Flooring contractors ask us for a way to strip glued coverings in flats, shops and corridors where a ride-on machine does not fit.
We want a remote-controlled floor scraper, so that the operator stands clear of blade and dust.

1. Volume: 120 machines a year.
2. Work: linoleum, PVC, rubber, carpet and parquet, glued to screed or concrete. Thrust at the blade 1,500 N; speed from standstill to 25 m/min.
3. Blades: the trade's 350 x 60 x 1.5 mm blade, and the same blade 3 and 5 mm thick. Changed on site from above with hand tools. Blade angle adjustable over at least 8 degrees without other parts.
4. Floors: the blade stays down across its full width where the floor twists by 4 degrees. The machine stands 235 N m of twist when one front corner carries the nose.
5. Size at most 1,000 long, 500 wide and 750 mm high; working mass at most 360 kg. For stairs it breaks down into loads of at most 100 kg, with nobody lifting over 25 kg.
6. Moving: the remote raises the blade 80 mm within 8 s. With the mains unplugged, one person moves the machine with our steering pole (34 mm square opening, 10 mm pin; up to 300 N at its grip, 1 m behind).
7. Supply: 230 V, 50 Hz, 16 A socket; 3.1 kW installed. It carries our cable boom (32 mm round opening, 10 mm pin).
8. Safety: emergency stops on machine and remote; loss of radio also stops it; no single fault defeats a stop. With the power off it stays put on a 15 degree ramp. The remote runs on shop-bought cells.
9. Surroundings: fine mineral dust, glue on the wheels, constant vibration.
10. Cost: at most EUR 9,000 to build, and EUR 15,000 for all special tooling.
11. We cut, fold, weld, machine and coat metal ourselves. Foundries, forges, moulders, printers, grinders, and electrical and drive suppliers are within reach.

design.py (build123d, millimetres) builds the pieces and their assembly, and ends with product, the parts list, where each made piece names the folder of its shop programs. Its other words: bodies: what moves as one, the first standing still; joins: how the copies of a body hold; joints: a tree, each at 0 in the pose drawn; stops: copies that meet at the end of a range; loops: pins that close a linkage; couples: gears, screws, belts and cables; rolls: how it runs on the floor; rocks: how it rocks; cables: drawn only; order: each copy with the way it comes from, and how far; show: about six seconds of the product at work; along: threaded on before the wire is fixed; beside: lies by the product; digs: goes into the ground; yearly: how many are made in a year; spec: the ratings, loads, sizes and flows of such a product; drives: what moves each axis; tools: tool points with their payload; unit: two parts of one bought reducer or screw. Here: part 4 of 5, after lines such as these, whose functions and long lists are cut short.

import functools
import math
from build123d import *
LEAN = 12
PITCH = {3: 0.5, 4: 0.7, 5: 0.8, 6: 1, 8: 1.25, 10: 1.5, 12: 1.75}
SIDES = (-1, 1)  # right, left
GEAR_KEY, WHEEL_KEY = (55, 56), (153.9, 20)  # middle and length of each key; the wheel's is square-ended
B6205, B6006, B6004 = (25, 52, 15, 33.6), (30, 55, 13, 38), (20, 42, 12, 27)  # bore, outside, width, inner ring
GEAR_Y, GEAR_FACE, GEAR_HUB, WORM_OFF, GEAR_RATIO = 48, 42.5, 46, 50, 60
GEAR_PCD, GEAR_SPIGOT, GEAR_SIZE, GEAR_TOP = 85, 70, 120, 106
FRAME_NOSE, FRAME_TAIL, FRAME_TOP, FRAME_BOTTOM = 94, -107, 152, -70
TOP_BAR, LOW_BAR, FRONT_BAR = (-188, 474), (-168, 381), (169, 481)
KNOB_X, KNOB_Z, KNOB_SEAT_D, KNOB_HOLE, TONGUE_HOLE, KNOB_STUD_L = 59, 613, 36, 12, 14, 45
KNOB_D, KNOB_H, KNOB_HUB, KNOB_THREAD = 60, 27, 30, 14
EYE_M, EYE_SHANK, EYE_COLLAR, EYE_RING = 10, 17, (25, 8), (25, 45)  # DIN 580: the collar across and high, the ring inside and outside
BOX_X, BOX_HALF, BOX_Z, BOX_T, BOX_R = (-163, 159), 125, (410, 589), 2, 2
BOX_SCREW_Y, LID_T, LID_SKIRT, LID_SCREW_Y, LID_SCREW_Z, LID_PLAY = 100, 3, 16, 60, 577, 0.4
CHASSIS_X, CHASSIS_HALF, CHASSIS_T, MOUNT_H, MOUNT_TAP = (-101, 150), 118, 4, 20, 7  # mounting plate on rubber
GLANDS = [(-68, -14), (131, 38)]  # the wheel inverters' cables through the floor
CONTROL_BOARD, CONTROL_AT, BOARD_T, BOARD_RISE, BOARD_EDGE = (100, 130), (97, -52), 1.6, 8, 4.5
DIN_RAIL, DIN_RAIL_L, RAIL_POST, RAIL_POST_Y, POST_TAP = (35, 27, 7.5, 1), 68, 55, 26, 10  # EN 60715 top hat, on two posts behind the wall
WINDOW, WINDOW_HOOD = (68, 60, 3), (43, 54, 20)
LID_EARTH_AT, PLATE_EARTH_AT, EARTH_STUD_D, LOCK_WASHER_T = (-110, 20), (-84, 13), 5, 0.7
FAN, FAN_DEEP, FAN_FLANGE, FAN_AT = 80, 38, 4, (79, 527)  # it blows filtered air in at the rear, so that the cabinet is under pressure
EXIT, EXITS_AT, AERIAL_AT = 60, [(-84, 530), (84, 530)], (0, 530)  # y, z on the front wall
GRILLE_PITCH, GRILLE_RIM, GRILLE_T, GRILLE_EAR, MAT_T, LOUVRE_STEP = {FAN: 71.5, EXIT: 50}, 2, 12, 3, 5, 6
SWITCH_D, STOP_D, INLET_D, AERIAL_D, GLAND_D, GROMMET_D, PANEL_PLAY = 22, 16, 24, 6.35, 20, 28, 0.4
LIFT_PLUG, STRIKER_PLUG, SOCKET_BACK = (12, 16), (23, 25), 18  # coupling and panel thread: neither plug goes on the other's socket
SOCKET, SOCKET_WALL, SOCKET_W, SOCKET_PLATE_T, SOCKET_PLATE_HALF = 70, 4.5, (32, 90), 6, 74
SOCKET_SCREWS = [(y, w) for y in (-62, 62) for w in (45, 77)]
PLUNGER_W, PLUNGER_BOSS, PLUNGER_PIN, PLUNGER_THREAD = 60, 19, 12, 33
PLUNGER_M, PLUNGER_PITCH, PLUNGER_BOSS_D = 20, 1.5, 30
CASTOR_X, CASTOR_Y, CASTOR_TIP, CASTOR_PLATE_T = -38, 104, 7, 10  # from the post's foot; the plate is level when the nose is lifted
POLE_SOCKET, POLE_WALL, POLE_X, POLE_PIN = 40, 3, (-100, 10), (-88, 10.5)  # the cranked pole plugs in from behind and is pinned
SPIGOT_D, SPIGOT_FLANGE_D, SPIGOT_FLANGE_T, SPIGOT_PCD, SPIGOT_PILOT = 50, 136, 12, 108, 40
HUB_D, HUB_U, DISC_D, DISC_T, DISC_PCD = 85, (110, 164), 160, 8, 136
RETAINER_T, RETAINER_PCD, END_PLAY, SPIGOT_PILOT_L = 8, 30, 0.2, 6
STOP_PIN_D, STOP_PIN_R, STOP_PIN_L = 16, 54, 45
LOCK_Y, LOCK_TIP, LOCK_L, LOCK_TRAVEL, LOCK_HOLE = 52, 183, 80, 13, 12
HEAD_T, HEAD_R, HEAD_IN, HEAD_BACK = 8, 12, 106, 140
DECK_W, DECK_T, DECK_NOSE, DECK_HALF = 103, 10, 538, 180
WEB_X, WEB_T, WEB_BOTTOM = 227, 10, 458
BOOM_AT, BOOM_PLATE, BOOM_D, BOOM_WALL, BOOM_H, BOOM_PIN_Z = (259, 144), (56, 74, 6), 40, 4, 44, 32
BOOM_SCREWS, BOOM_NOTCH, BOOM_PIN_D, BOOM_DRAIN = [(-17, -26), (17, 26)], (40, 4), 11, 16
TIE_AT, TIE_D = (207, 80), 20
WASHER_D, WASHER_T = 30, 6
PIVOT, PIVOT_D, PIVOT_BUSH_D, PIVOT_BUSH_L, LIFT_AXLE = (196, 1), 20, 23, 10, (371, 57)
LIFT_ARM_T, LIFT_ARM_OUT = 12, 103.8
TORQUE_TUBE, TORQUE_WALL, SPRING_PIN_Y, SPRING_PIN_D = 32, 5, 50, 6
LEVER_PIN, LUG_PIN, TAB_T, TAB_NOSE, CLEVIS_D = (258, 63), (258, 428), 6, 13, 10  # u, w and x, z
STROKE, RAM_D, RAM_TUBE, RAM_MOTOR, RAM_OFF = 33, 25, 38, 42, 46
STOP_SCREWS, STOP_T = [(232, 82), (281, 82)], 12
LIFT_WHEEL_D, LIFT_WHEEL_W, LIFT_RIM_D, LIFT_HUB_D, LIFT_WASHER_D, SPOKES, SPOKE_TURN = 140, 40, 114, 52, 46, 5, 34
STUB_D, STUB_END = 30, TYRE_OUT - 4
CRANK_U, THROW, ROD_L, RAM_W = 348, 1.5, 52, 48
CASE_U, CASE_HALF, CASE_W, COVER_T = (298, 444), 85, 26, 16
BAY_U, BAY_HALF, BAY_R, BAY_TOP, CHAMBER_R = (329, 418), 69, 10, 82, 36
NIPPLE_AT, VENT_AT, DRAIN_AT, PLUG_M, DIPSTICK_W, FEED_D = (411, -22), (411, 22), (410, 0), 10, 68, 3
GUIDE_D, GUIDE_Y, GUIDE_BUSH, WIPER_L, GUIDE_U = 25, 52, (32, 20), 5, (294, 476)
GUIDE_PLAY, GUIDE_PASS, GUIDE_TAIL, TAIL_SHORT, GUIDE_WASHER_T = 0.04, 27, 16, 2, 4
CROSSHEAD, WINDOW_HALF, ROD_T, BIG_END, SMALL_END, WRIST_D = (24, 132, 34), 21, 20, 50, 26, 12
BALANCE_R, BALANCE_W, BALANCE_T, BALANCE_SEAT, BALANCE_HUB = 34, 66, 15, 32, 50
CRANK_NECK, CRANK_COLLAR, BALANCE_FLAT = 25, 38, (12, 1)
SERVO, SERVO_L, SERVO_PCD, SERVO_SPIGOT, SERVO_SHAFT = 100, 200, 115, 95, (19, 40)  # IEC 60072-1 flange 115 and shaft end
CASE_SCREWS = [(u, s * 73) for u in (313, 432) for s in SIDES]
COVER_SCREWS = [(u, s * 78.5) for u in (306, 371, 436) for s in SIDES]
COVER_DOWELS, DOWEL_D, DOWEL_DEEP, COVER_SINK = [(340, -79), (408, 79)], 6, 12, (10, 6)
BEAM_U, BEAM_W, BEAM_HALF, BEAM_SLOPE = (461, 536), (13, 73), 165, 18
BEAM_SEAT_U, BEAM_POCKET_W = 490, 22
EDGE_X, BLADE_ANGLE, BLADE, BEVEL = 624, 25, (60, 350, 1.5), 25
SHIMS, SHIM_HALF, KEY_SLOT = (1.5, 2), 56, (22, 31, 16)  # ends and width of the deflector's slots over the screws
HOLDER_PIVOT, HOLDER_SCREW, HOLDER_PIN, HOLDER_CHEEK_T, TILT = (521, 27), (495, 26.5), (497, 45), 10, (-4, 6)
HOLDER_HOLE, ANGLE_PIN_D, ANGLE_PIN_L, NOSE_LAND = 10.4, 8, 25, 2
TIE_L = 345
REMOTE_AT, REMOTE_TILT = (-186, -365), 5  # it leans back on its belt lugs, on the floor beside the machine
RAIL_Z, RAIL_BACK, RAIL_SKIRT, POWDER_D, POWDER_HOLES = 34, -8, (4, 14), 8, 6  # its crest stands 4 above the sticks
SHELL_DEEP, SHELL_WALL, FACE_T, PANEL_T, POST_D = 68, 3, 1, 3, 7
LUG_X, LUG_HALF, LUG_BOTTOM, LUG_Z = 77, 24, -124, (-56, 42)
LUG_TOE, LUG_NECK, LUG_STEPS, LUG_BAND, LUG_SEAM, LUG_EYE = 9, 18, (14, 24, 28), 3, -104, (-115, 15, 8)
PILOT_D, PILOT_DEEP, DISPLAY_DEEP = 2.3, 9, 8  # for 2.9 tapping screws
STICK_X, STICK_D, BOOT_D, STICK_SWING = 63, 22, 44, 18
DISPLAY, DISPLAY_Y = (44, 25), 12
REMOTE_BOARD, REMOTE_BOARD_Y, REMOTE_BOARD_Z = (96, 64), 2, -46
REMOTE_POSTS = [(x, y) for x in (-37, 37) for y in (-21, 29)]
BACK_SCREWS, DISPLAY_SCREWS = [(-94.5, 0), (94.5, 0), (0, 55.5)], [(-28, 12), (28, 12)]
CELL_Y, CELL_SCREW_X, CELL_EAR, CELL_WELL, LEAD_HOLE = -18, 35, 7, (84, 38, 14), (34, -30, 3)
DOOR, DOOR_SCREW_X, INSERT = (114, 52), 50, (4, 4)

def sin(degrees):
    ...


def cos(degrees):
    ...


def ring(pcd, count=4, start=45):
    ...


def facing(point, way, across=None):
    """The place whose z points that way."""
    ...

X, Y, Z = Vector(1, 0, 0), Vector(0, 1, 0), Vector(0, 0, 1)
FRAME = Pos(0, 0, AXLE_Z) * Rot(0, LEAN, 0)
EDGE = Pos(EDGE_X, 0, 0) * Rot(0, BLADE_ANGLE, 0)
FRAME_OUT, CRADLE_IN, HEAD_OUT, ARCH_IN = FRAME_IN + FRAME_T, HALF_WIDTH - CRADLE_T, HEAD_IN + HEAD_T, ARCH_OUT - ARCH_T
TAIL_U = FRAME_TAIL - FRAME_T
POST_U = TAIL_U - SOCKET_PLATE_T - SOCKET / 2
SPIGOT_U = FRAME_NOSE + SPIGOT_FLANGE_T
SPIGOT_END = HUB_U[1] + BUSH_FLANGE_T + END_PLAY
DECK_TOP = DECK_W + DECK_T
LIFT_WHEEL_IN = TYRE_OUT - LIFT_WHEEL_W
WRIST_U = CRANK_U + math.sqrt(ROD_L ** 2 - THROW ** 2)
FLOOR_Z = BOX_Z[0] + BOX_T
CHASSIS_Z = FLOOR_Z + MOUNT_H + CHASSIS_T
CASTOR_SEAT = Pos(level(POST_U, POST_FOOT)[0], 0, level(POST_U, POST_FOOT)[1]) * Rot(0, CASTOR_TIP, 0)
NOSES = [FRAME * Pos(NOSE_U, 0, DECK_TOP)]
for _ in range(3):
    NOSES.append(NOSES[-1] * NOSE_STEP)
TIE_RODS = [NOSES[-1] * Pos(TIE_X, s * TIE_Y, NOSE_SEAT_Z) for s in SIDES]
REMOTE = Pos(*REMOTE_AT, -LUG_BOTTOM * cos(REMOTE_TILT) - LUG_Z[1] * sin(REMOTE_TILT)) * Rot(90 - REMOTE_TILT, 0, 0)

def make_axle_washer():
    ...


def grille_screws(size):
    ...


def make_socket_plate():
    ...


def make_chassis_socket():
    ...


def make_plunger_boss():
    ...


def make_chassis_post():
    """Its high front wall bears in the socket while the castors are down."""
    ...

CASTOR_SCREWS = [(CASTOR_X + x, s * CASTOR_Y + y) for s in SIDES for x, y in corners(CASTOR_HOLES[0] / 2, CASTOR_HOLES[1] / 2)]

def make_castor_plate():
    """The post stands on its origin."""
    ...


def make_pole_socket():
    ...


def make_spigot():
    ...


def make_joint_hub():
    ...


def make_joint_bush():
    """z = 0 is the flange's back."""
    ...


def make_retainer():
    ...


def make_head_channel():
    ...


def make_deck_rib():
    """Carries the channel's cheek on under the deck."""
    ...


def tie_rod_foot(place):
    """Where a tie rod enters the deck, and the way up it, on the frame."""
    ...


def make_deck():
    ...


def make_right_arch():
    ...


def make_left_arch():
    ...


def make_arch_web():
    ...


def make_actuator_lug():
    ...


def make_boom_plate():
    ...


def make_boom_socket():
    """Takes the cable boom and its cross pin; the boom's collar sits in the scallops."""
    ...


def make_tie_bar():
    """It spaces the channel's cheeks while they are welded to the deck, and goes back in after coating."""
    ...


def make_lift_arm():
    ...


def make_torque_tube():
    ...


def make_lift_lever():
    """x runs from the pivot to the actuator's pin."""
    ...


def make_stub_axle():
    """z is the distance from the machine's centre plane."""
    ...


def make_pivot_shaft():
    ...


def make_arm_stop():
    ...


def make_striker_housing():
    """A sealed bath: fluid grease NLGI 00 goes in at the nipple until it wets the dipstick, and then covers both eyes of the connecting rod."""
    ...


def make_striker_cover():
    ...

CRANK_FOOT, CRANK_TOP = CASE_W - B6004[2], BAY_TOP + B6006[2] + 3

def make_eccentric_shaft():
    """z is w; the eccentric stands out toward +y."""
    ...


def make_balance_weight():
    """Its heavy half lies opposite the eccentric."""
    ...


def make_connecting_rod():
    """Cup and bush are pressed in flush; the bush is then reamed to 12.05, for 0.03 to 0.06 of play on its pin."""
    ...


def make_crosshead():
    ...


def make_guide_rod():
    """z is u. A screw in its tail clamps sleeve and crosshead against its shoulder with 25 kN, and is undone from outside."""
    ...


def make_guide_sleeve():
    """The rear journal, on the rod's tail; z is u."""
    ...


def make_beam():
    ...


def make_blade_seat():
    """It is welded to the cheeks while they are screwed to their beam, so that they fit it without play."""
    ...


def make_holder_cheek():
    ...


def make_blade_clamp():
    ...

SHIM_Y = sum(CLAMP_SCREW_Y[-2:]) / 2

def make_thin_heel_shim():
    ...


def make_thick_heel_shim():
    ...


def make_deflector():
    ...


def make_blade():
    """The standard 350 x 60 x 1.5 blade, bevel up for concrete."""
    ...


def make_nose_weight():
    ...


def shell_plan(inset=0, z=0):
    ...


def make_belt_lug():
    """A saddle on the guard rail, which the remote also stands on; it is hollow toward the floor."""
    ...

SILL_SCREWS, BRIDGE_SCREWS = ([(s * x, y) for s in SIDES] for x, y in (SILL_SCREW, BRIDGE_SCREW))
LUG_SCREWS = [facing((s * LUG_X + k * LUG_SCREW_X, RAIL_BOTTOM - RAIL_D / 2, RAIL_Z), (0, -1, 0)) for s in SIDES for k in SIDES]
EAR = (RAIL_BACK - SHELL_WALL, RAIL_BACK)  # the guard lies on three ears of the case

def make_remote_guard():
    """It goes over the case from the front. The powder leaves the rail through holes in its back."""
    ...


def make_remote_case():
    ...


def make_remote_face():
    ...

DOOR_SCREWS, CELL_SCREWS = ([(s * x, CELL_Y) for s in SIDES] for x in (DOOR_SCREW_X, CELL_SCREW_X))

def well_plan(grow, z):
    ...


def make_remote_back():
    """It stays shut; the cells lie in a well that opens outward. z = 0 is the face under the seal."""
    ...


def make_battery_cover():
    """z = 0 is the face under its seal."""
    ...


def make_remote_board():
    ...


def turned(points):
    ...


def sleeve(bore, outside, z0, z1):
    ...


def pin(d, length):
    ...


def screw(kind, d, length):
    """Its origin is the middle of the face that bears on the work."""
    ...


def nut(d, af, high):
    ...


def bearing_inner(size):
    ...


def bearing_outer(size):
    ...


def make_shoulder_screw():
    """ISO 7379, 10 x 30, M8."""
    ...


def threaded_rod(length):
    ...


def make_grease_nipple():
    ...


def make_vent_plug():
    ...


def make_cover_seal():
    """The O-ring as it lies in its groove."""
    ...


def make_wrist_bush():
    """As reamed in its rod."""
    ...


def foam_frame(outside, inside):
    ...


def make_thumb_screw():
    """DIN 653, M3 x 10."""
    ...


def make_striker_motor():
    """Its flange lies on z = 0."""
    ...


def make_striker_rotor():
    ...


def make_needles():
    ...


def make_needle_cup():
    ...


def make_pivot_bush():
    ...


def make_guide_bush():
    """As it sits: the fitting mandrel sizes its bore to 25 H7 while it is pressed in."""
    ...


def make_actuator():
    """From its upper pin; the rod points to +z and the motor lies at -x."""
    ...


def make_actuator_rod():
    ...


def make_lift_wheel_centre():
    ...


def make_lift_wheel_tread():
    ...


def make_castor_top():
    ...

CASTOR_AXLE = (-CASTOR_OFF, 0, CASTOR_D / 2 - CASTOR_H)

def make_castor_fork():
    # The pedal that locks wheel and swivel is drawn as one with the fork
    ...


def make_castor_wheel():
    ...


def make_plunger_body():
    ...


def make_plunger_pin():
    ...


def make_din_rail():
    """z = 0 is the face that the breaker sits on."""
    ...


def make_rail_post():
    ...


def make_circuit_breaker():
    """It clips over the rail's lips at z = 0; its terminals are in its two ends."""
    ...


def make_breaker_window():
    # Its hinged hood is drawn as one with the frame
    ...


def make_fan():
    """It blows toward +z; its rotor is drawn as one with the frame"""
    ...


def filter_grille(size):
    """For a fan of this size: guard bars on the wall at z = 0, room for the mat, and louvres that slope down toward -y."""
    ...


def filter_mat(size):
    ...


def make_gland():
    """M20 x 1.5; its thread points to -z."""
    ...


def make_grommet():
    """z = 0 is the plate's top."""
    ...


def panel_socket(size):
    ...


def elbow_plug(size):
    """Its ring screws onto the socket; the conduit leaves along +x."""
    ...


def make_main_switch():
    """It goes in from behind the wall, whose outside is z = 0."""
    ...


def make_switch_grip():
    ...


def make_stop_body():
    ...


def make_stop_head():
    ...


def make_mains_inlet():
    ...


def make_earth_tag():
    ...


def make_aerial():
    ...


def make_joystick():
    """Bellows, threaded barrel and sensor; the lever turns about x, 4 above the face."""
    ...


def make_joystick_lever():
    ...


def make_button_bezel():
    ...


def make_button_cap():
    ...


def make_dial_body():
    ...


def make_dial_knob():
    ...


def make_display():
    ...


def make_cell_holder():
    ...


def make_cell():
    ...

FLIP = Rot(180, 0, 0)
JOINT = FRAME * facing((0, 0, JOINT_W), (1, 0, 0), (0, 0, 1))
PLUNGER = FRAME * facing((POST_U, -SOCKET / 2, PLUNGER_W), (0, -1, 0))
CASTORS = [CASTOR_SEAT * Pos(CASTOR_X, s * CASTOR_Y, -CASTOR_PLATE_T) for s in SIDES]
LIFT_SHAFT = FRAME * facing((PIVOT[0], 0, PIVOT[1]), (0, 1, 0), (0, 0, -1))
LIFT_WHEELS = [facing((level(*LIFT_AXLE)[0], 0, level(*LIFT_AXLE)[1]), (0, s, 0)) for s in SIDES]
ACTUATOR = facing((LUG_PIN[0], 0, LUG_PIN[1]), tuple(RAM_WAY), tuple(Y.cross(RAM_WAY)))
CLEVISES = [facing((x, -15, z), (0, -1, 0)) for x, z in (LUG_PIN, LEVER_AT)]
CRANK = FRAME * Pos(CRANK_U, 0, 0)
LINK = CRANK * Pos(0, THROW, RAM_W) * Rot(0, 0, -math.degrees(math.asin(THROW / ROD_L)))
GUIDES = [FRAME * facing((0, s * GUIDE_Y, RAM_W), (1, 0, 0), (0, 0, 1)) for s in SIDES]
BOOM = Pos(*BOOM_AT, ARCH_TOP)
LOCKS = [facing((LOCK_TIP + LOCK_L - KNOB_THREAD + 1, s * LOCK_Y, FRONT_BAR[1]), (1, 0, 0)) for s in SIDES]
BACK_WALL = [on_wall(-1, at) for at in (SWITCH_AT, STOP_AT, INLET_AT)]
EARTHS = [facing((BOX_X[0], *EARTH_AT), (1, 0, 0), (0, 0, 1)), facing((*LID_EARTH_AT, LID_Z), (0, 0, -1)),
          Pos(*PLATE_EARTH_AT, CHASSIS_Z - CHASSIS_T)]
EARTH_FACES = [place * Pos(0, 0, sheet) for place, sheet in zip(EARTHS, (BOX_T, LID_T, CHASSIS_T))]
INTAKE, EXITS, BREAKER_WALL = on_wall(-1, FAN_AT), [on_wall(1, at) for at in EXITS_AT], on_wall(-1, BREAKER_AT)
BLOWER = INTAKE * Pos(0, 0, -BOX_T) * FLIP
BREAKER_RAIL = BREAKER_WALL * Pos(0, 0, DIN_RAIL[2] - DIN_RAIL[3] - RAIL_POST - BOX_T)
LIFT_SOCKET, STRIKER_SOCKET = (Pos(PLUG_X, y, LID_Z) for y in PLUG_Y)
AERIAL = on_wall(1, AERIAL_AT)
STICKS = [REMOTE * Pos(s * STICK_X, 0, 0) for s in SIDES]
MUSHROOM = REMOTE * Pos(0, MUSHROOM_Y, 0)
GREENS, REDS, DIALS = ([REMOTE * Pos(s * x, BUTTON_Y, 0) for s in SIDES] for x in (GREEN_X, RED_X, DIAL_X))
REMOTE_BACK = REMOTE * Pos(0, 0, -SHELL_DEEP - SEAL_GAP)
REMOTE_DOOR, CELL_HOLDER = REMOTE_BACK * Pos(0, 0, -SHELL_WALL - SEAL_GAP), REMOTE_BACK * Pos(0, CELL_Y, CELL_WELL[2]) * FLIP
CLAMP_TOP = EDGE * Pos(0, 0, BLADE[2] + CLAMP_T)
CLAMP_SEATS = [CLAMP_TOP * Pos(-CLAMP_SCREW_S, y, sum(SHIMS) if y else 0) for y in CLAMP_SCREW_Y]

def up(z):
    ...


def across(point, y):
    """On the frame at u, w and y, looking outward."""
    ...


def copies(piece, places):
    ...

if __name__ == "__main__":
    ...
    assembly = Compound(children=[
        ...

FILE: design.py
        *copies(make_grommet(), [Pos(x, y, CHASSIS_Z) for x, y in GLANDS]),  # Grommet
        *copies(make_gland(), [Pos(x, y, BOX_Z[0]) * FLIP for x, y in GLANDS]),  # Gland
        *copies(nut(GLAND_D, 24, 5), [Pos(x, y, FLOOR_Z) for x, y in GLANDS]),  # Gland nut
        BLOWER * make_fan(),  # Fan-1
        INTAKE * filter_grille(FAN),  # Intake grille-1
        INTAKE * filter_mat(FAN),  # Intake mat-1
        *copies(screw("button", 4, 16), [INTAKE * Pos(x, y, GRILLE_EAR) for x, y in grille_screws(FAN)]),  # Fan screw
        *copies(nut(4, 7, 3.2), [BLOWER * Pos(x, y, FAN_FLANGE) for x, y in grille_screws(FAN)]),  # Fan nut
        *copies(filter_grille(EXIT), EXITS),  # Exit grille
        *copies(filter_mat(EXIT), EXITS),  # Exit mat
        *copies(screw("button", 4, 10), [p * Pos(x, y, GRILLE_EAR) for p in EXITS for x, y in grille_screws(EXIT)]),  # Grille screw
        *copies(nut(4, 7, 3.2), [p * Pos(x, y, -BOX_T) * FLIP for p in EXITS for x, y in grille_screws(EXIT)]),  # Grille nut
        BREAKER_WALL * make_breaker_window(),  # Breaker window-1
        *copies(screw("button", 4, 12), [BREAKER_WALL * Pos(s * RAIL_POST_Y, 0, WINDOW[2]) for s in SIDES]),  # Window screw
        *copies(make_rail_post(), [BREAKER_WALL * Pos(s * RAIL_POST_Y, 0, -BOX_T) * FLIP for s in SIDES]),  # Rail post
        BREAKER_RAIL * make_din_rail(),  # Breaker rail-1
        *copies(screw("button", 4, 8), [BREAKER_RAIL * Pos(s * RAIL_POST_Y, 0, -DIN_RAIL[2]) * FLIP for s in SIDES]),  # Rail screw
        BREAKER_RAIL * make_circuit_breaker(),  # Circuit breaker-1
        BACK_WALL[0] * make_main_switch(),  # Main switch-1
        BACK_WALL[0] * make_switch_grip(),  # Main switch grip-1
        BACK_WALL[0] * sleeve(SWITCH_D, 36, 0, 6),  # Main switch ring-1
        *copies(make_stop_body(), [BACK_WALL[1], MUSHROOM]),  # Stop button
        *copies(make_stop_head(), [BACK_WALL[1], MUSHROOM]),  # Stop button head
        *copies(nut(STOP_D, 19, 4), [BACK_WALL[1] * up(-BOX_T) * FLIP, MUSHROOM * up(-PANEL_T) * FLIP]),  # Stop button nut
        BACK_WALL[2] * make_mains_inlet(),  # Mains inlet-1
        BACK_WALL[2] * up(-BOX_T) * FLIP * nut(INLET_D, 29, 5),  # Inlet nut-1
        *copies(turned([(0, 0), (EARTH_STUD_D, 0), (EARTH_STUD_D, 12, 0.6), (0, 12)]), EARTHS),  # Earth stud
        *copies(make_earth_tag(), EARTH_FACES),  # Earth tag
        *copies(sleeve(5.3, 10, 0, 0.6), [p * up(0.8) for p in EARTH_FACES]),  # Earth washer
        *copies(nut(EARTH_STUD_D, 8, 4.7), [p * up(1.4) for p in EARTH_FACES]),  # Earth nut
        AERIAL * make_aerial(),  # Aerial-1
        AERIAL * up(-BOX_T) * FLIP * nut(AERIAL_D, 9, 3),  # Aerial nut-1
        STRIKER_SOCKET * panel_socket(STRIKER_PLUG),  # Conduit socket-1
        STRIKER_SOCKET * up(-LID_T) * FLIP * Rot(0, 0, 30) * nut(STRIKER_PLUG[1], 30, 5),  # Socket nut-1
        STRIKER_SOCKET * elbow_plug(STRIKER_PLUG),  # Conduit plug-1
        LIFT_SOCKET * panel_socket(LIFT_PLUG),  # Lift socket-1
        LIFT_SOCKET * up(-LID_T) * FLIP * nut(LIFT_PLUG[1], 19, 4),  # Lift socket nut-1
        LIFT_SOCKET * elbow_plug(LIFT_PLUG),  # Lift plug-1

        FRAME * Pos(TAIL_U, 0, 0) * make_socket_plate(),  # Socket plate-1
        FRAME * Pos(POST_U, 0, 0) * make_chassis_socket(),  # Chassis socket-1
        PLUNGER * make_plunger_boss(),  # Plunger boss-1
        *copies(screw("cap", 8, 16), [FRAME * facing((TAIL_U - SOCKET_PLATE_T, y, w), (-1, 0, 0)) for y, w in SOCKET_SCREWS]),  # Socket screw
        PLUNGER * up(PLUNGER_BOSS) * nut(PLUNGER_M, 30, 10),  # Plunger nut-1
        PLUNGER * up(PLUNGER_BOSS + 10) * make_plunger_body(),  # Plunger-1
        PLUNGER * up(PLUNGER_BOSS + 10) * make_plunger_pin(),  # Plunger pin-1
        FRAME * Pos(POST_U, 0, 0) * make_chassis_post(),  # Chassis post-1
        across((POST_U, PLUNGER_W), SOCKET / 2) * nut(8, 14, 6.5),  # Chassis stop nut-1
        across((POST_U, PLUNGER_W), SOCKET / 2 + 6.5) * screw("button", 8, 16),  # Chassis stop screw-1
        CASTOR_SEAT * make_castor_plate(),  # Castor plate-1
        CASTOR_SEAT * up(-CASTOR_PLATE_T - POLE_SOCKET / 2) * make_pole_socket(),  # Pole socket-1
        *copies(make_castor_top(), CASTORS),  # Castor top
        *copies(make_castor_fork(), CASTORS),  # Castor fork
        *copies(make_castor_wheel(), [p * facing(CASTOR_AXLE, (0, 1, 0)) for p in CASTORS]),  # Castor wheel
        *copies(screw("button", 8, 12), [CASTOR_SEAT * Pos(x, y, -CASTOR_PLATE_T - 2.5) * FLIP for x, y in CASTOR_SCREWS]),  # Castor screw

        JOINT * make_spigot(),  # Spigot-1
        *copies(screw("hex", 8, 20), [JOINT * Pos(x, y, SPIGOT_U) for x, y in ring(SPIGOT_PCD)]),  # Spigot bolt
        *copies(pin(STOP_PIN_D, STOP_PIN_L), [JOINT * Pos(s * STOP_PIN_R, 0, FRAME_NOSE) for s in SIDES]),  # Roll stop pin
        JOINT * make_joint_hub(),  # Joint hub-1
        *copies(make_joint_bush(), [JOINT * up(HUB_U[0]), JOINT * up(HUB_U[1]) * FLIP]),  # Joint bush
        *copies(screw("hex", 8, 16), [JOINT * Pos(x, y, HEAD_BACK - DISC_T) * FLIP for x, y in ring(DISC_PCD)]),  # Hub bolt
        JOINT * up(SPIGOT_END) * make_retainer(),  # Retainer-1
        *copies(screw("sunk", 8, 20), [JOINT * Pos(x, y, SPIGOT_END + RETAINER_T) for x, y in ring(RETAINER_PCD, 3, 0)]),  # Retainer screw
        *copies(threaded_rod(LOCK_L), [p * up(KNOB_THREAD - 1) for p in LOCKS]),  # Lock screw

        FRAME * make_head_channel(),  # Head channel-1
        FRAME * make_deck(),  # Deck-1
        *copies(make_deck_rib(), [FRAME * Pos(0, s * (HEAD_IN + HEAD_T / 2), 0) for s in SIDES]),  # Deck rib
        make_right_arch(),  # Right arch-1
        make_left_arch(),  # Left arch-1
        Pos(WEB_X, 0, 0) * make_arch_web(),  # Arch web-1
        make_actuator_lug(),  # Actuator lug-1
        BOOM * make_boom_plate(),  # Boom plate-1
        BOOM * up(BOOM_PLATE[2]) * make_boom_socket(),  # Boom socket-1
        *copies(screw("sunk", 6, 12), [BOOM * Pos(x, y, BOOM_PLATE[2]) for x, y in BOOM_SCREWS]),  # Boom screw
        FRAME * facing((TIE_AT[0], 0, TIE_AT[1]), (0, 1, 0)) * make_tie_bar(),  # Tie bar-1
        *copies(make_arm_stop(), [FRAME * Pos(0, s * (HEAD_IN - STOP_T / 2), 0) for s in SIDES]),  # Arm stop
        *copies(screw("button", 8, 20), [across(p, s * HEAD_OUT) for s in SIDES for p in STOP_SCREWS]),  # Arm stop screw
        *copies(make_pivot_bush(), [across(PIVOT, s * HEAD_IN) for s in SIDES]),  # Pivot bush
        *copies(make_lift_arm(), [FRAME * Pos(0, s * (LIFT_ARM_OUT - LIFT_ARM_T / 2), 0) for s in SIDES]),  # Lift arm
        LIFT_SHAFT * make_torque_tube(),  # Torque tube-1
        FRAME * facing((PIVOT[0], 0, PIVOT[1]), (0, 1, 0), (LEVER_PIN[0] - PIVOT[0], 0, LEVER_PIN[1] - PIVOT[1])) * make_lift_lever(),  # Lift lever-1
        *copies(make_stub_axle(), LIFT_WHEELS),  # Stub axle
        LIFT_SHAFT * make_pivot_shaft(),  # Pivot shaft-1
        LIFT_SHAFT * facing((-TORQUE_TUBE / 2, 0, SPRING_PIN_Y), (1, 0, 0)) * sleeve(3.6, SPRING_PIN_D, 0, TORQUE_TUBE),  # Spring pin-1
        *copies(sleeve(PIVOT_D, 28, 0, LIFT_WHEEL_W - 4), [p * up(LIFT_WHEEL_IN) for p in LIFT_WHEELS]),  # Lift wheel bearing
        *copies(make_lift_wheel_centre(), [p * up(LIFT_WHEEL_IN) * Rot(0, 0, SPOKE_TURN) for p in LIFT_WHEELS]),  # Lift wheel centre
        *copies(make_lift_wheel_tread(), [p * up(LIFT_WHEEL_IN) for p in LIFT_WHEELS]),  # Lift wheel tread
        *copies(make_axle_washer(), [p * up(STUB_END) for p in LIFT_WHEELS]),  # Axle washer
        *copies(screw("sunk", 8, 20), [p * up(STUB_END + WASHER_T) for p in LIFT_WHEELS]),  # Axle screw
        ACTUATOR * make_actuator(),  # Actuator-1
        ACTUATOR * make_actuator_rod(),  # Actuator rod-1
        *copies(make_shoulder_screw(), CLEVISES),  # Clevis screw
        *copies(nut(8, 13, 8), [p * up(-30) * FLIP for p in CLEVISES]),  # Clevis nut

        FRAME * make_striker_housing(),  # Striker housing-1
        FRAME * make_striker_cover(),  # Striker cover-1
        *copies(screw("cap", 10, 30), [FRAME * Pos(u, y, DECK_TOP) for u, y in CASE_SCREWS]),  # Striker screw
        *copies(screw("cap", 5, 20), [FRAME * Pos(u, y, CASE_W - COVER_T + COVER_SINK[1]) * FLIP for u, y in COVER_SCREWS]),  # Cover screw
        *copies(pin(DOWEL_D, 20), [FRAME * Pos(u, y, CASE_W - 10) for u, y in COVER_DOWELS]),  # Cover dowel
        FRAME * make_cover_seal(),  # Cover seal-1
        FRAME * Pos(*NIPPLE_AT, DECK_W) * make_grease_nipple(),  # Grease nipple-1
        FRAME * Pos(*VENT_AT, DECK_W) * make_vent_plug(),  # Vent plug-1
        FRAME * Pos(*DRAIN_AT, CASE_W - COVER_T) * FLIP * screw("set", PLUG_M, 8),  # Drain plug-1
        CRANK * up(DECK_W) * make_striker_motor(),  # Striker motor-1
        CRANK * up(DECK_W) * make_striker_rotor(),  # Striker rotor-1
        *copies(screw("cap", 8, 20), [CRANK * Pos(x, y, DECK_W + 10) for x, y in ring(SERVO_PCD)]),  # Motor screw
        CRANK * up(BAY_TOP) * bearing_outer(B6006),  # Upper bearing outer ring-1
        CRANK * up(BAY_TOP) * bearing_inner(B6006),  # Upper bearing inner ring-1
        CRANK * up(CRANK_FOOT) * bearing_outer(B6004),  # Lower bearing outer ring-1
        CRANK * up(CRANK_FOOT) * bearing_inner(B6004),  # Lower bearing inner ring-1
        CRANK * make_eccentric_shaft(),  # Eccentric shaft-1
        CRANK * up(BALANCE_W) * make_balance_weight(),  # Balance weight-1
        CRANK * facing((0, BALANCE_FLAT[1] - BALANCE_SEAT / 2 - 16, BALANCE_W + BALANCE_T / 2), (0, -1, 0)) * screw("set", 6, 16),  # Balance screw-1
        LINK * make_connecting_rod(),  # Connecting rod-1
        LINK * make_needle_cup(),  # Needle cup-1
        LINK * make_needles(),  # Needles-1
        LINK * Pos(ROD_L, 0, 0) * make_wrist_bush(),  # Wrist bush-1
        FRAME * Pos(WRIST_U, 0, RAM_W) * make_crosshead(),  # Crosshead-1
        FRAME * Pos(WRIST_U, 0, RAM_W - 16) * pin(WRIST_D, 32),  # Wrist pin-1
        *copies(make_guide_rod(), GUIDES),  # Guide rod
        *copies(make_guide_sleeve(), GUIDES),  # Guide sleeve
        *copies(sleeve(10.5, 25, 0, GUIDE_WASHER_T), [g * up(GUIDE_U[0]) * FLIP for g in GUIDES]),  # Guide washer
        *copies(screw("cap", 10, 25), [g * up(GUIDE_U[0] - GUIDE_WASHER_T) * FLIP for g in GUIDES]),  # Guide screw
        *copies(make_guide_bush(), [g * up(u) for g in GUIDES for u in (CASE_U[0] + WIPER_L, CASE_U[1] - WIPER_L - GUIDE_BUSH[1])]),  # Guide bush
        *copies(sleeve(GUIDE_D - 0.1, GUIDE_BUSH[0] + 0.1, 0, WIPER_L), [g * up(u) for g in GUIDES for u in (CASE_U[0], CASE_U[1] - WIPER_L)]),  # Wiper
        FRAME * make_beam(),  # Beam-1
        *copies(screw("cap", 12, 35), [g * up(BEAM_SEAT_U) for g in GUIDES]),  # Beam screw
        *copies(screw("set", ANGLE_PIN_D, ANGLE_PIN_L), [facing((HOLDER_PIN[0], s * (BEAM_HALF + HOLDER_CHEEK_T), HOLDER_PIN[1]), (0, s, 0)) for s in SIDES]),  # Angle stop pin
        *copies(screw("hex17", 10, 30), [facing((x, s * (BEAM_HALF + HOLDER_CHEEK_T), z), (0, s, 0), (0, 0, 1)) for s in SIDES for x, z in (HOLDER_PIVOT, HOLDER_SCREW)]),  # Angle screw
        EDGE * make_blade_seat(),  # Blade seat-1
        *copies(make_holder_cheek(), [EDGE * Pos(0, s * (BEAM_HALF + HOLDER_CHEEK_T / 2), 0) for s in SIDES]),  # Holder cheek
        EDGE * make_blade(),  # Blade-1
        EDGE * up(BLADE[2]) * make_blade_clamp(),  # Blade clamp-1
        CLAMP_TOP * make_deflector(),  # Deflector-1
        *copies(make_thick_heel_shim(), [CLAMP_TOP * Pos(0, s * SHIM_Y, 0) for s in SIDES]),  # Thick heel shim
        *copies(make_thin_heel_shim(), [CLAMP_TOP * Pos(0, s * SHIM_Y, SHIMS[1]) for s in SIDES]),  # Thin heel shim
        *copies(screw("cap", 8, 20), CLAMP_SEATS),  # Clamp screw
        *copies(nose := make_nose_weight(), NOSES[:3]),  # Nose weight
        NOSES[3] * nose,  # Top nose weight-1
        *copies(threaded_rod(TIE_L), [p * up(KNOB_THREAD - 1) for p in TIE_RODS]),  # Tie rod

        REMOTE * make_remote_case(),  # Remote case-1
        REMOTE * make_remote_guard(),  # Remote guard-1
        *copies(make_belt_lug(), [REMOTE * Pos(s * LUG_X, 0, 0) for s in SIDES]),  # Belt lug
        *copies(screw("pan", 2.9, 9.5), [*[REMOTE * p * up(LUG_BAND) for p in LUG_SCREWS], *[REMOTE * Pos(x, y, EAR[0]) * FLIP for x, y in BRIDGE_SCREWS]]),  # Guard screw
        REMOTE * make_remote_face(),  # Remote face-1
        REMOTE_BACK * make_remote_back(),  # Remote back-1
        REMOTE_BACK * foam_frame(shell_plan(), shell_plan(SHELL_WALL)),  # Remote seal-1
        *copies(sleeve(3, INSERT[0], -INSERT[1], 0), [REMOTE_BACK * Pos(x, y, -SHELL_WALL) * FLIP for x, y in DOOR_SCREWS]),  # Door insert
        REMOTE_DOOR * make_battery_cover(),  # Battery cover-1
        REMOTE_DOOR * foam_frame(well_plan(4, 0), well_plan(0, 0)),  # Door seal-1
        *copies(make_thumb_screw(), [REMOTE_DOOR * Pos(x, y, -SHELL_WALL) * FLIP for x, y in DOOR_SCREWS]),  # Door screw
        REMOTE * Pos(0, REMOTE_BOARD_Y, REMOTE_BOARD_Z) * make_remote_board(),  # Remote board-1
        *copies(screw("pan", 2.9, 9.5), [*[REMOTE * Pos(x, y, -PANEL_T - DISPLAY_DEEP - BOARD_T) * FLIP for x, y in DISPLAY_SCREWS], *[REMOTE * Pos(x, y, REMOTE_BOARD_Z) * FLIP for x, y in REMOTE_POSTS],
                                         *[REMOTE_BACK * Pos(x, y, -SHELL_WALL) * FLIP for x, y in BACK_SCREWS]]),  # Remote screw
        *copies(screw("pan", 2.9, 13), [REMOTE * Pos(x, y, RAIL_BACK + SHELL_WALL) for x, y in SILL_SCREWS]),  # Sill screw
        REMOTE * Pos(0, DISPLAY_Y, 0) * make_display(),  # Display-1
        CELL_HOLDER * make_cell_holder(),  # Cell holder-1
        *copies(screw("pan", 2.9, 9.5), [CELL_HOLDER * Pos(s * CELL_SCREW_X, 0, CELL_EAR + 2) for s in SIDES]),  # Cell holder screw
        *copies(make_cell(), [CELL_HOLDER * facing((s * 25.15, s * 7.8, 8.4), (-s, 0, 0)) for s in SIDES]),  # Cell
        *copies(make_joystick(), STICKS),  # Joystick
        *copies(make_joystick_lever(), STICKS),  # Joystick lever
        *copies(nut(STICK_D, 26, 4), [p * up(-PANEL_T) * FLIP for p in STICKS]),  # Joystick nut
        *copies(make_button_bezel(), GREENS),  # On button
        *copies(make_button_bezel(), REDS),  # Off button
        *copies(make_button_cap(), GREENS),  # On button cap
        *copies(make_button_cap(), REDS),  # Off button cap
        *copies(nut(12, 14, 3), [p * up(-PANEL_T) * FLIP for p in GREENS + REDS]),  # Button nut
        DIALS[0] * make_dial_body(),  # Lift switch-1
        DIALS[0] * up(-5.9) * pin(6, 20),  # Lift switch shaft-1
        DIALS[1] * make_dial_body(),  # Speed potentiometer-1
        DIALS[1] * up(-5.9) * pin(6, 20),  # Speed potentiometer shaft-1
        *copies(nut(10, 14, 2.5), DIALS),  # Dial nut
        *copies(make_dial_knob(), DIALS),  # Dial knob
    ])


# ---------------------------------------------------------------- product

GREEN, SLATE, BLACK, ZINC = "#adbf36 paint", "#232b33 paint", "#232323 paint", "zinc steel"
S235, FREE, ALU = "mild steel S235", "free-cutting steel 11SMnPb30", "aluminium 6061-T6"
FORWARD, UPWARD = Vector(cos(LEAN), 0, -sin(LEAN)), Vector(sin(LEAN), 0, cos(LEAN))
SWIVEL = Vector(sin(CASTOR_TIP), 0, cos(CASTOR_TIP))
OUT_OF_FACE, UP_THE_FACE = Vector(0, -cos(REMOTE_TILT), sin(REMOTE_TILT)), Vector(0, sin(REMOTE_TILT), cos(REMOTE_TILT))
OFF_BLADE, ALONG_BLADE = Vector(sin(BLADE_ANGLE), 0, cos(BLADE_ANGLE)), Vector(cos(BLADE_ANGLE), 0, -sin(BLADE_ANGLE))
GEARMOTOR = ("worm gearbox size 50, 60:1, with brushless motor 80 mm, 0.9 kW, 3000 rpm, encoder, spring brake 2.5 N m 24 V 11 W, "
             "and sealed inverter 230 V with RS-485 and two-channel safe torque off")
STRIKER_MOTOR = (f"brushless motor 100 mm, 1.3 kW, 3000 rpm, 4.1 N m, 230 V, {SERVO_L} long with two-wire encoder "
                 "and spring brake 4.5 N m 24 V 12 W")
LIFT_ACTUATOR = f"electric linear actuator 24 V, 6000 N, 5 mm/s, self-locking, with end switches {STROKE} mm apart"
TYRE = "press-on solid tyre 200 x 45 on a steel band, bore 156, 70 Shore A"
LIFT_WHEEL = "heavy-duty wheel 140 x 40, rubber on aluminium, two sealed ball bearings, bore 20, 220 kg"
CASTOR = "heavy-duty swivel castor with total lock, top plate 77 x 67, wheel 65 x 25 polyamide, 150 kg"
INDEX_PLUNGER = "index plunger M20x1.5, pin 12, travel 12, no rest position"
STOP_BUTTON = "emergency stop button, 16 mm hole, 30 mm head, twist release, 2 NC"
JOYSTICK = "single-axis Hall joystick 3.3 V, self-centring, with bellows"
MAIN_SWITCH = "main switch 230 V 20 A, 2-pole, 22 mm hole"
INTAKE_FILTER, EXIT_FILTER = (f"louvred filter grille for a {size} mm fan, IP54, with G3 mat" for size in (FAN, EXIT))


def spot(place, x=0, y=0, z=0):
    return tuple((place * Pos(x, y, z)).position)


def named(name, *numbers):
    """Copies by number; a range counts from its first to its last."""
    return [f"{name}-{k}" for n in numbers for k in (range(n[0], n[1] + 1) if isinstance(n, tuple) else [n])]


def each(names, *numbers):
    return [copy for name in names.split(", ") for copy in named(name, *numbers)]


def thread(male, d, z0, z1, pitch=None, at=(0, 0)):
    return {"male": male, "d": d, "pitch": pitch or PITCH[d], "from": [*at, z0], "to": [*at, z1]}


def tapping(d, start, end, pitch=None):
    return {"male": False, "d": d, "pitch": pitch or PITCH[d], "from": list(start), "to": list(end)}


def made(material, finish, **more):
    return {"material": material, "finish": finish, **more}


def unit(name, material, finish, grams, *threads):
    return {"bought": name, "material": material, "finish": finish, "grams": grams, **({"threads": list(threads)} if threads else {})}


def panel_nut(d, pitch, high, grams):
    return unit(f"panel nut M{d} x {pitch}", "brass", "nickel", grams, thread(False, d, 0, high, pitch))


def put(names, way=None, travel=0, **more):
    return {"put": [names] if isinstance(names, str) else names, **({"from": tuple(way), "travel": travel} if way else {}), **more}


def group(name, *steps):
    return {"group": name, "steps": list(steps)}


def earthing(k, way):
    """A clinch stud goes in from the far side of its sheet; then its tag, washer and nut."""
    return [put(f"Earth stud-{k}", -way, 15), *[put(name, way, 15) for name in each("Earth tag, Earth washer, Earth nut", k)]]


def hinge(name, on, moves, at, axis, **more):
    return {"name": name, "type": "hinge", "on": on, "moves": moves, "at": at, "axis": tuple(axis), **more}


def slide(name, on, moves, at, axis, low, high, **more):
    return {"name": name, "type": "slide", "on": on, "moves": moves, "at": at, "axis": tuple(axis), "range": [low, high], **more}


def joined(kind, names, others):
    """Joins each copy to the other of the same place in the list, or all to one."""
    return [[a, b, kind] for a, b in zip(names, [others] * len(names) if isinstance(others, str) else others)]


def four(k):
    return (4 * k - 3, 4 * k)


def two(k):
    return (2 * k - 1, 2 * k)


HANDS = [(1, "right", -Y), (2, "left", Y)]

MADE = {
    "Drive frame": made(S235, BLACK),
    "Tail plate": made(S235, BLACK),
    "Cradle boss": made(S235, BLACK),
    "Tyre scraper": made(S235, ZINC),
    "Bearing carrier": made(ALU, "aluminium"),
    "Wheel shaft": made("alloy steel 42CrMo4", "blackened steel"),
    "Wheel spacer": made(FREE, ZINC),
    "Wheel centre": made("steel C45", BLACK),
    "Wheel cap": made(FREE, "blackened steel"),
    "Right cradle": made(S235, GREEN),
    "Left cradle": made(S235, GREEN),
    "Weight pin": made(S235, GREEN),

    "Cap washer": made(FREE, ZINC),
    "Top bar": made(S235, GREEN),
    "Low bar": made(S235, GREEN),
    "Front bar": made(S235, GREEN),
    "Hanger": made(S235, GREEN),
    "Side weight": made("cast iron", SLATE),
    "Cabinet": made("steel DC01", SLATE),
    "Cabinet lid": made("steel DC01", SLATE),
    "Mounting plate": made(S235, ZINC),
    "Control board": made("FR4", "green plastic"),
    "Socket plate": made(S235, BLACK),
    "Chassis socket": made(S235, BLACK),
    "Plunger boss": made(S235, BLACK, threads=[thread(False, PLUNGER_M, 0, PLUNGER_BOSS, PLUNGER_PITCH)]),
    "Chassis post": made(S235, BLACK),
    "Castor plate": made(S235, BLACK),
    "Pole socket": made(S235, BLACK),
    "Spigot": made("alloy steel 42CrMo4", ZINC),
    "Joint hub": made("steel C45", ZINC),
    "Joint bush": made("phosphor bronze", "bronze"),
    "Retainer": made("steel C45", ZINC),
    "Head channel": made(S235, GREEN),
    "Deck rib": made(S235, GREEN),
    "Right arch": made(S235, GREEN),
    "Left arch": made(S235, GREEN),
    "Actuator lug": made(S235, GREEN),
    "Deck": made("structural steel S355", GREEN, threads=[tapping(10, foot, foot - way * DECK_T) for foot, way in map(tie_rod_foot, TIE_RODS)]),
    "Arch web": made(S235, GREEN, threads=[tapping(10, (0, s * LOCK_Y, FRONT_BAR[1]), (WEB_T, s * LOCK_Y, FRONT_BAR[1])) for s in SIDES]),
    "Boom plate": made(S235, ZINC),
    "Boom socket": made(S235, ZINC),
    "Tie bar": made(FREE, ZINC),
    "Arm stop": made(S235, ZINC),
    "Lift arm": made("structural steel S355", BLACK),
    "Torque tube": made("structural steel S355", BLACK),
    "Lift lever": made("structural steel S355", BLACK),
    "Stub axle": made("structural steel S355", BLACK),
    "Pivot shaft": made("stainless steel 303", "stainless steel"),
    "Axle washer": made(FREE, ZINC),
    "Striker housing": made("cast iron", "#c4c6c8 paint"),
    "Striker cover": made(S235, "#c4c6c8 paint"),
    "Eccentric shaft": made("case-hardening steel 16MnCr5", "steel"),
    "Balance weight": made(S235, "blackened steel"),
    "Connecting rod": made("alloy steel 42CrMo4", "blackened steel"),
    "Crosshead": made("steel C45", "blackened steel"),
    "Guide rod": made("hardened shaft steel", "steel"),
    "Guide sleeve": made("hardened shaft steel", "steel"),
    "Beam": made("aluminium 7075-T6", "aluminium"),
    "Blade seat": made("structural steel S355", BLACK),
    "Holder cheek": made("structural steel S355", "#2c2c2e paint"),
    "Blade clamp": made("structural steel S355", BLACK),
    "Thin heel shim": made("stainless steel 304", "stainless steel"),
    "Thick heel shim": made("stainless steel 304", "stainless steel"),
    "Deflector": made("structural steel S355", BLACK),
    "Blade": made("spring steel", "blackened steel"),
    "Nose weight": made("cast iron", SLATE),
    "Top nose weight": made("cast iron", GREEN, folder="nose_weight"),
    "Remote case": made("PA12", "#1c1b1a plastic"),
    "Remote guard": made("PA12", "#1c1b1a plastic"),
    "Belt lug": made("PA12", "#1c1b1a plastic"),
    "Remote back": made("PA12", "#1c1b1a plastic"),
    "Battery cover": made("PA12", "#1c1b1a plastic"),
    "Remote face": made("aluminium 5052-H32", "aluminium"),
    "Remote board": made("FR4", "green plastic"),
}
# The machine shakes at 50 Hz: screws and nuts without a lock washer go in with medium thread locker, and the studs are bonded into their knobs
STANDARD = {
    "Scraper screw": "ISO7380 M6x16",
    "Gearbox screw": "ISO4762 M8x55",
    "Carrier screw": "ISO4762 M8x16",
    "Wheel bearing outer ring": "BEARING 6205",
    "Wheel bearing inner ring": "BEARING 6205",
    "Lower bearing outer ring": "BEARING 6004",
    "Lower bearing inner ring": "BEARING 6004",
    "Knob stud": f"ROD M10x{KNOB_STUD_L}",
    "Tie rod": f"ROD M10x{TIE_L}",
    "Cabinet nut": "CLINCH M6",
    "Lid nut": "CLINCH M5",
    "Rear cabinet screw": "ISO4762 M6x45",
    "Front cabinet screw": "ISO4762 M6x30",
    "Lid screw": "ISO7380 M5x10",
    "Mount screw": "ISO7380 M6x8",
    "Plate screw": "ISO10642 M6x10",
    "Device screw": "ISO7380 M4x8",
    "Board screw": "ISO7045 M3x16",
    "Fan screw": "ISO7380 M4x16",
    "Fan nut": "ISO4032 M4",
    "Grille screw": "ISO7380 M4x10",
    "Grille nut": "ISO4032 M4",
    "Window screw": "ISO7380 M4x12",
    "Rail screw": "ISO7380 M4x8",
    "Socket screw": "ISO4762 M8x16",
    "Castor screw": "ISO7380 M8x12",
    "Spigot bolt": "ISO4017 M8x20",
    "Hub bolt": "ISO4017 M8x16",
    "Retainer screw": "ISO10642 M8x20",
    "Boom screw": "ISO10642 M6x12",
    "Arm stop screw": "ISO7380 M8x20",
    "Earth stud": "STUD M5x12",
    "Earth nut": "ISO4032 M5",
    "Chassis stop screw": "ISO7380 M8x16",
    "Striker screw": "ISO4762 M10x30",
    "Cover screw": "ISO4762 M5x20",
    "Cover dowel": "ISO2338 6x20",
    "Motor screw": "ISO4762 M8x20",
    "Balance screw": "ISO4026 M6x16",
    "Guide screw": "ISO4762 M10x25",
    "Beam screw": "ISO4762 M12x35",
    "Remote screw": "TAPPING 2.9x9.5",
    "Guard screw": "TAPPING 2.9x9.5",
    "Sill screw": "TAPPING 2.9x13",
    "Cell holder screw": "TAPPING 2.9x9.5",
    "Door insert": "INSERT M3x4",
    "Cell": "CELL AA",
}
UNITS = {
    "Wheel screw": {"bought": "ISO10642 M10x30", "finish": "blackened steel"},
    "Cap screw": {"bought": "ISO10642 M8x25", "finish": ZINC},
    "Axle screw": {"bought": "ISO10642 M8x20", "finish": ZINC},
    "Earth washer": unit("toothed lock washer for M5, DIN 6798 A", "spring steel", ZINC, 0.3),
    "Grommet": unit("open rubber grommet, hole 28, bore 20, panel 4", "rubber EPDM", "black rubber", 4),
    "Lock washer": unit("toothed lock washer for M6, DIN 6798 A", "spring steel", ZINC, 0.4),
    "Chassis stop nut": unit("weld nut DIN 929 M8", "mild steel", BLACK, 5, thread(False, 8, 0, 6.5)),
    "Lock screw": unit(f"threaded stud M10 x {LOCK_L}, 8.8, with a nylon locking patch", "steel", ZINC, 40, thread(True, 10, 0, -LOCK_L)),
    "Roll stop pin": unit(f"hardened dowel pin ISO 8734 {STOP_PIN_D} x {STOP_PIN_L}", "bearing steel", "steel", 70),
    "Earth tag": unit("crimp ring terminal M5 for 2.5 mm2", "copper", "tin", 1.2),
    "Gearbox": unit(GEARMOTOR, "aluminium", BLACK, 2500,
                    *[{"male": False, "d": 8, "pitch": PITCH[8], "from": [x, -GEAR_FACE, z], "to": [x, 16 - GEAR_FACE, z]}
                      for x, z in ring(GEAR_PCD)]),
    "Worm wheel": unit(GEARMOTOR, "bronze", "bronze", 1200),
    "Drive motor": unit(GEARMOTOR, "aluminium", BLACK, 2600),
    "Drive rotor": unit(GEARMOTOR, "steel", "steel", 1400),
    "Wheel brake": unit(GEARMOTOR, "steel", BLACK, 1000),
    "Wheel inverter": unit(GEARMOTOR, "aluminium", BLACK, 1500),
    "Circlip": {**unit("bore circlip DIN 472 52 x 2", "spring steel", "blackened steel", 8), "flexible": True},
    "Gearbox key": unit(f"parallel key DIN6885 A 8 x 7 x {GEAR_KEY[1]}", "steel C45", "steel", 24),
    "Wheel key": unit(f"parallel key DIN6885 B 8 x 7 x {WHEEL_KEY[1]}", "steel C45", "steel", 9),
    "Tyre": unit(TYRE, "rubber NR", "#242424 rubber", 580),
    "Tyre band": unit(TYRE, "steel", BLACK, 530),
    "Bar screw": unit("flanged button screw ISO 7380-2 M10 x 25", "steel", ZINC, 20, thread(True, 10, 0, -25)),
    "Weight pad": unit("rubber spacer 16 x 26 x 12", "rubber", "black rubber", 6),
    "Tongue pad": unit("rubber washer 12 x 40 x 5.5", "rubber", "black rubber", 7),
    "Knob": unit("three-wing knob 60 with M10 bush", "PA6", "#1e1e1e plastic", 35, thread(False, 10, 0, KNOB_THREAD)),
    # The eye bolts are tightened by hand, without thread locker
    "Eye bolt": unit(f"eye bolt DIN580 M{EYE_M}, 230 kg, steel C15E, zinc-plated", "forged steel C15E", ZINC, 93, thread(True, EYE_M, 0, -EYE_SHANK)),
    "Weld nut": unit("weld nut DIN 929 M10", "mild steel", SLATE, 10, thread(False, 10, 0, 8)),
    # 8 kg on four of them bounces at 15 Hz, and takes a tenth of the striker's 50 Hz; the striker is never run under 25 Hz
    "Rubber mount": unit("waisted rubber buffer mount 20 x 20 M6, two tapped holes, 40 Shore A, 18 N/mm", "rubber", "black rubber", 14,
                         thread(False, 6, 0, MOUNT_TAP), thread(False, 6, MOUNT_H, MOUNT_H - MOUNT_TAP)),
    "Lid seal": unit("self-adhesive closed-cell EPDM foam strip 8 x 6", "foam", "black rubber", 8),
    "Striker inverter": unit("book-size servo inverter 230 V 1.5 kW, 7 A, two-wire encoder input, brake terminals, RS-485, two-channel safe torque off", "plastic",
                             "dark grey plastic", 1600),
    "Power supply": unit("slim enclosed power supply 230 V to 24 V 200 W, 8.4 A", "aluminium", "aluminium", 470),
    "Contactor": unit("contactor 230 V 25 A with mirror contact, coil 24 V 3 W", "plastic", "grey plastic", 300),
    "Mains choke": unit("single-phase mains choke 250 V 16 A, 5 mH", "electrical steel", "dark grey paint", 2200),
    "Mains filter": unit("mains filter 250 V 20 A", "steel", ZINC, 170),
    "Circuit breaker": unit("residual-current circuit breaker 230 V C16 A, 30 mA type F, 2-pole, for a 35 mm rail", "plastic", "white plastic", 220),
    "Breaker rail": unit("top-hat rail EN 60715, 35 x 7.5, slotted, 68 long", "steel", ZINC, 22),
    "Rail post": unit(f"hexagon standoff M4 x {RAIL_POST}, female-female, 7 across flats, steel", "steel", ZINC, 16, thread(False, 4, 0, POST_TAP),
                      thread(False, 4, RAIL_POST, RAIL_POST - POST_TAP)),
    "Breaker window": unit("hinged clear window for two modules, with gasket, IP65", "PC", "clear", 30),
    "Board spacer": unit("spacer sleeve 3.2 x 6 x 8", "PA6", "white plastic", 0.2),
    "Gland": unit("cable gland M20 x 1.5, for 7 to 13 mm", "PA6", "black plastic", 11, thread(True, GLAND_D, 0, -8, 1.5)),
    "Gland nut": panel_nut(GLAND_D, 1.5, 5, 7),
    "Fan": unit("axial fan 80 x 80 x 38, 24 V 6 W, 100 m3/h", "PBT", "black plastic", 170),
    "Intake grille": unit(INTAKE_FILTER, "ABS", "black plastic", 35),
    "Intake mat": unit(INTAKE_FILTER, "felt", "grey plastic", 1),
    "Exit grille": unit(EXIT_FILTER, "ABS", "black plastic", 22),
    "Exit mat": unit(EXIT_FILTER, "felt", "grey plastic", 0.5),
    "Main switch": unit(MAIN_SWITCH, "PA6", "grey plastic", 80, thread(True, 22, -BOX_T, 7, 1)),
    "Main switch grip": unit(MAIN_SWITCH, "PA6", "black plastic", 5),
    "Main switch ring": unit("switch bezel ring M22 x 1", "PA6", "black plastic", 5, thread(False, 22, 0, 6, 1)),
    "Stop button": unit(STOP_BUTTON, "PA6", "black plastic", 10, thread(True, 16, 0, -10, 1)),
    "Stop button head": unit(STOP_BUTTON, "PA6", "#e0402c plastic", 7),
    "Stop button nut": panel_nut(16, 1, 4, 3),
    "Mains inlet": unit("locking mains inlet 250 V 20 A, L, N and earth", "PA6", "black plastic", 25, thread(True, 24, 0, -12, 1.5)),
    "Inlet nut": panel_nut(24, 1.5, 5, 10),
    "Aerial": unit("puck aerial 868 MHz", "ABS", "black plastic", 20, thread(True, 6.35, 0, -9, 0.7)),
    "Aerial nut": panel_nut(6.35, 0.7, 3, 1),
    "Conduit socket": unit("keyed M23 panel socket, 3 + PE + 5 poles, 250 V 16 A", "brass", "nickel", 60,
                           thread(True, STRIKER_PLUG[1], 0, -10, 1.5), thread(True, STRIKER_PLUG[0], 2, 10, 1)),
    "Socket nut": panel_nut(STRIKER_PLUG[1], 1.5, 5, 11),
    "Conduit plug": unit("keyed M23 elbow plug, 3 + PE + 5 poles, 250 V 16 A", "PA6", "black plastic", 50, thread(False, STRIKER_PLUG[0], 2, 10.5, 1)),
    "Lift socket": unit("M12 power panel socket, T-coded, 63 V 12 A", "brass", "nickel", 22, thread(True, LIFT_PLUG[1], 0, -10, 1.5),
                        thread(True, LIFT_PLUG[0], 2, 10, 1)),
    "Lift socket nut": panel_nut(LIFT_PLUG[1], 1.5, 4, 3),
    "Lift plug": unit("M12 power elbow plug, T-coded, 63 V 12 A", "PA6", "black plastic", 20, thread(False, LIFT_PLUG[0], 2, 10.5, 1)),
    "Plunger": unit(INDEX_PLUNGER, "steel", ZINC, 66, thread(True, 20, -1, -PLUNGER_THREAD, 1.5)),
    "Plunger pin": unit(INDEX_PLUNGER, "steel", "black plastic", 66),
    "Plunger nut": unit("thin nut DIN 439 M20 x 1.5", "steel", ZINC, 36, thread(False, 20, 0, 10, 1.5)),
    "Castor top": unit(CASTOR, "steel", ZINC, 150),
    "Castor fork": unit(CASTOR, "steel", BLACK, 190),
    "Castor wheel": unit(CASTOR, "PA6", "#2a2a2a plastic", 90),
    "Pivot bush": unit("PTFE-lined wrapped plain bearing with collar 30, bore 20, outside 23, 11.5 long", "steel", "steel", 12),
    "Spring pin": unit("spring pin ISO 8752 6 x 32", "spring steel", "blackened steel", 4),
    "Lift wheel bearing": unit(LIFT_WHEEL, "steel", "steel", 85),
    "Lift wheel centre": unit(LIFT_WHEEL, "aluminium", "#b5a69c paint", 600),
    "Lift wheel tread": unit(LIFT_WHEEL, "rubber", "#2a2a2c rubber", 250),
    "Actuator": unit(LIFT_ACTUATOR, "aluminium", BLACK, 1600),
    "Actuator rod": unit(LIFT_ACTUATOR, "stainless steel", "chrome", 550),
    "Clevis screw": unit("shoulder screw ISO 7379 10 x 30, M8", "steel", "blackened steel", 32, thread(True, 8, -30, -43)),
    "Clevis nut": unit("all-metal lock nut DIN 980 M8", "steel", ZINC, 6, thread(False, 8, 0, 8)),
    "Grease nipple": unit("grease nipple M8x1, DIN 71412 A", "steel", ZINC, 4, thread(True, 8, 0, -5.5, 1)),
    "Vent plug": unit("breather plug M10 x 1 with dipstick", "brass", "brass", 18, thread(True, PLUG_M, 0, -8, 1)),
    "Drain plug": unit("taper screw plug DIN906 M10x1, steel, hexagon socket 5", "steel", ZINC, 4, thread(True, PLUG_M, 0, -8, 1)),
    "Cover seal": unit("O-ring 154 x 2, NBR 70", "rubber NBR", "black rubber", 2),
    "Striker motor": unit(STRIKER_MOTOR, "aluminium", BLACK, 4600),
    "Striker rotor": unit(STRIKER_MOTOR, "steel", "steel", 1900),
    "Upper bearing outer ring": unit("ball bearing 6006-2RS, 30 x 55 x 13", "bearing steel", "steel", 80),
    "Upper bearing inner ring": unit("ball bearing 6006-2RS, 30 x 55 x 13", "bearing steel", "steel", 36),
    "Needle cup": unit("drawn cup needle bearing HK3020, 30 x 37 x 20", "steel", "steel", 22),
    "Needles": unit("drawn cup needle bearing HK3020, 30 x 37 x 20", "bearing steel", "steel", 20),
    "Wrist bush": unit("solid CuSn8 plain bearing with oil hole, bore 12, outside 16, 20 long", "phosphor bronze", "bronze", 15),
    "Wrist pin": unit("hardened dowel pin ISO 8734 12 x 32", "bearing steel", "steel", 28),
    "Guide bush": unit("sintered bronze bush 25 x 32 x 20", "sintered bronze", "bronze", 42),
    "Wiper": unit("double-lip rod wiper and seal 25 x 32 x 5, metal-cased polyurethane", "polyurethane", "#c9a23a plastic", 4),
    "Guide washer": unit("heavy washer DIN 7349, 10.5 x 25 x 4, 300 HV", "steel", ZINC, 12),
    "Clamp screw": unit("socket head screw M8 x 20, 12.9, with locking ribs under its head", "steel", "blackened steel", 14, thread(True, 8, 0, -20)),
    "Angle screw": unit("hexagon screw DIN 933 M10 x 30, 10.9, 17 mm head", "steel", ZINC, 29, thread(True, 10, 0, -30)),
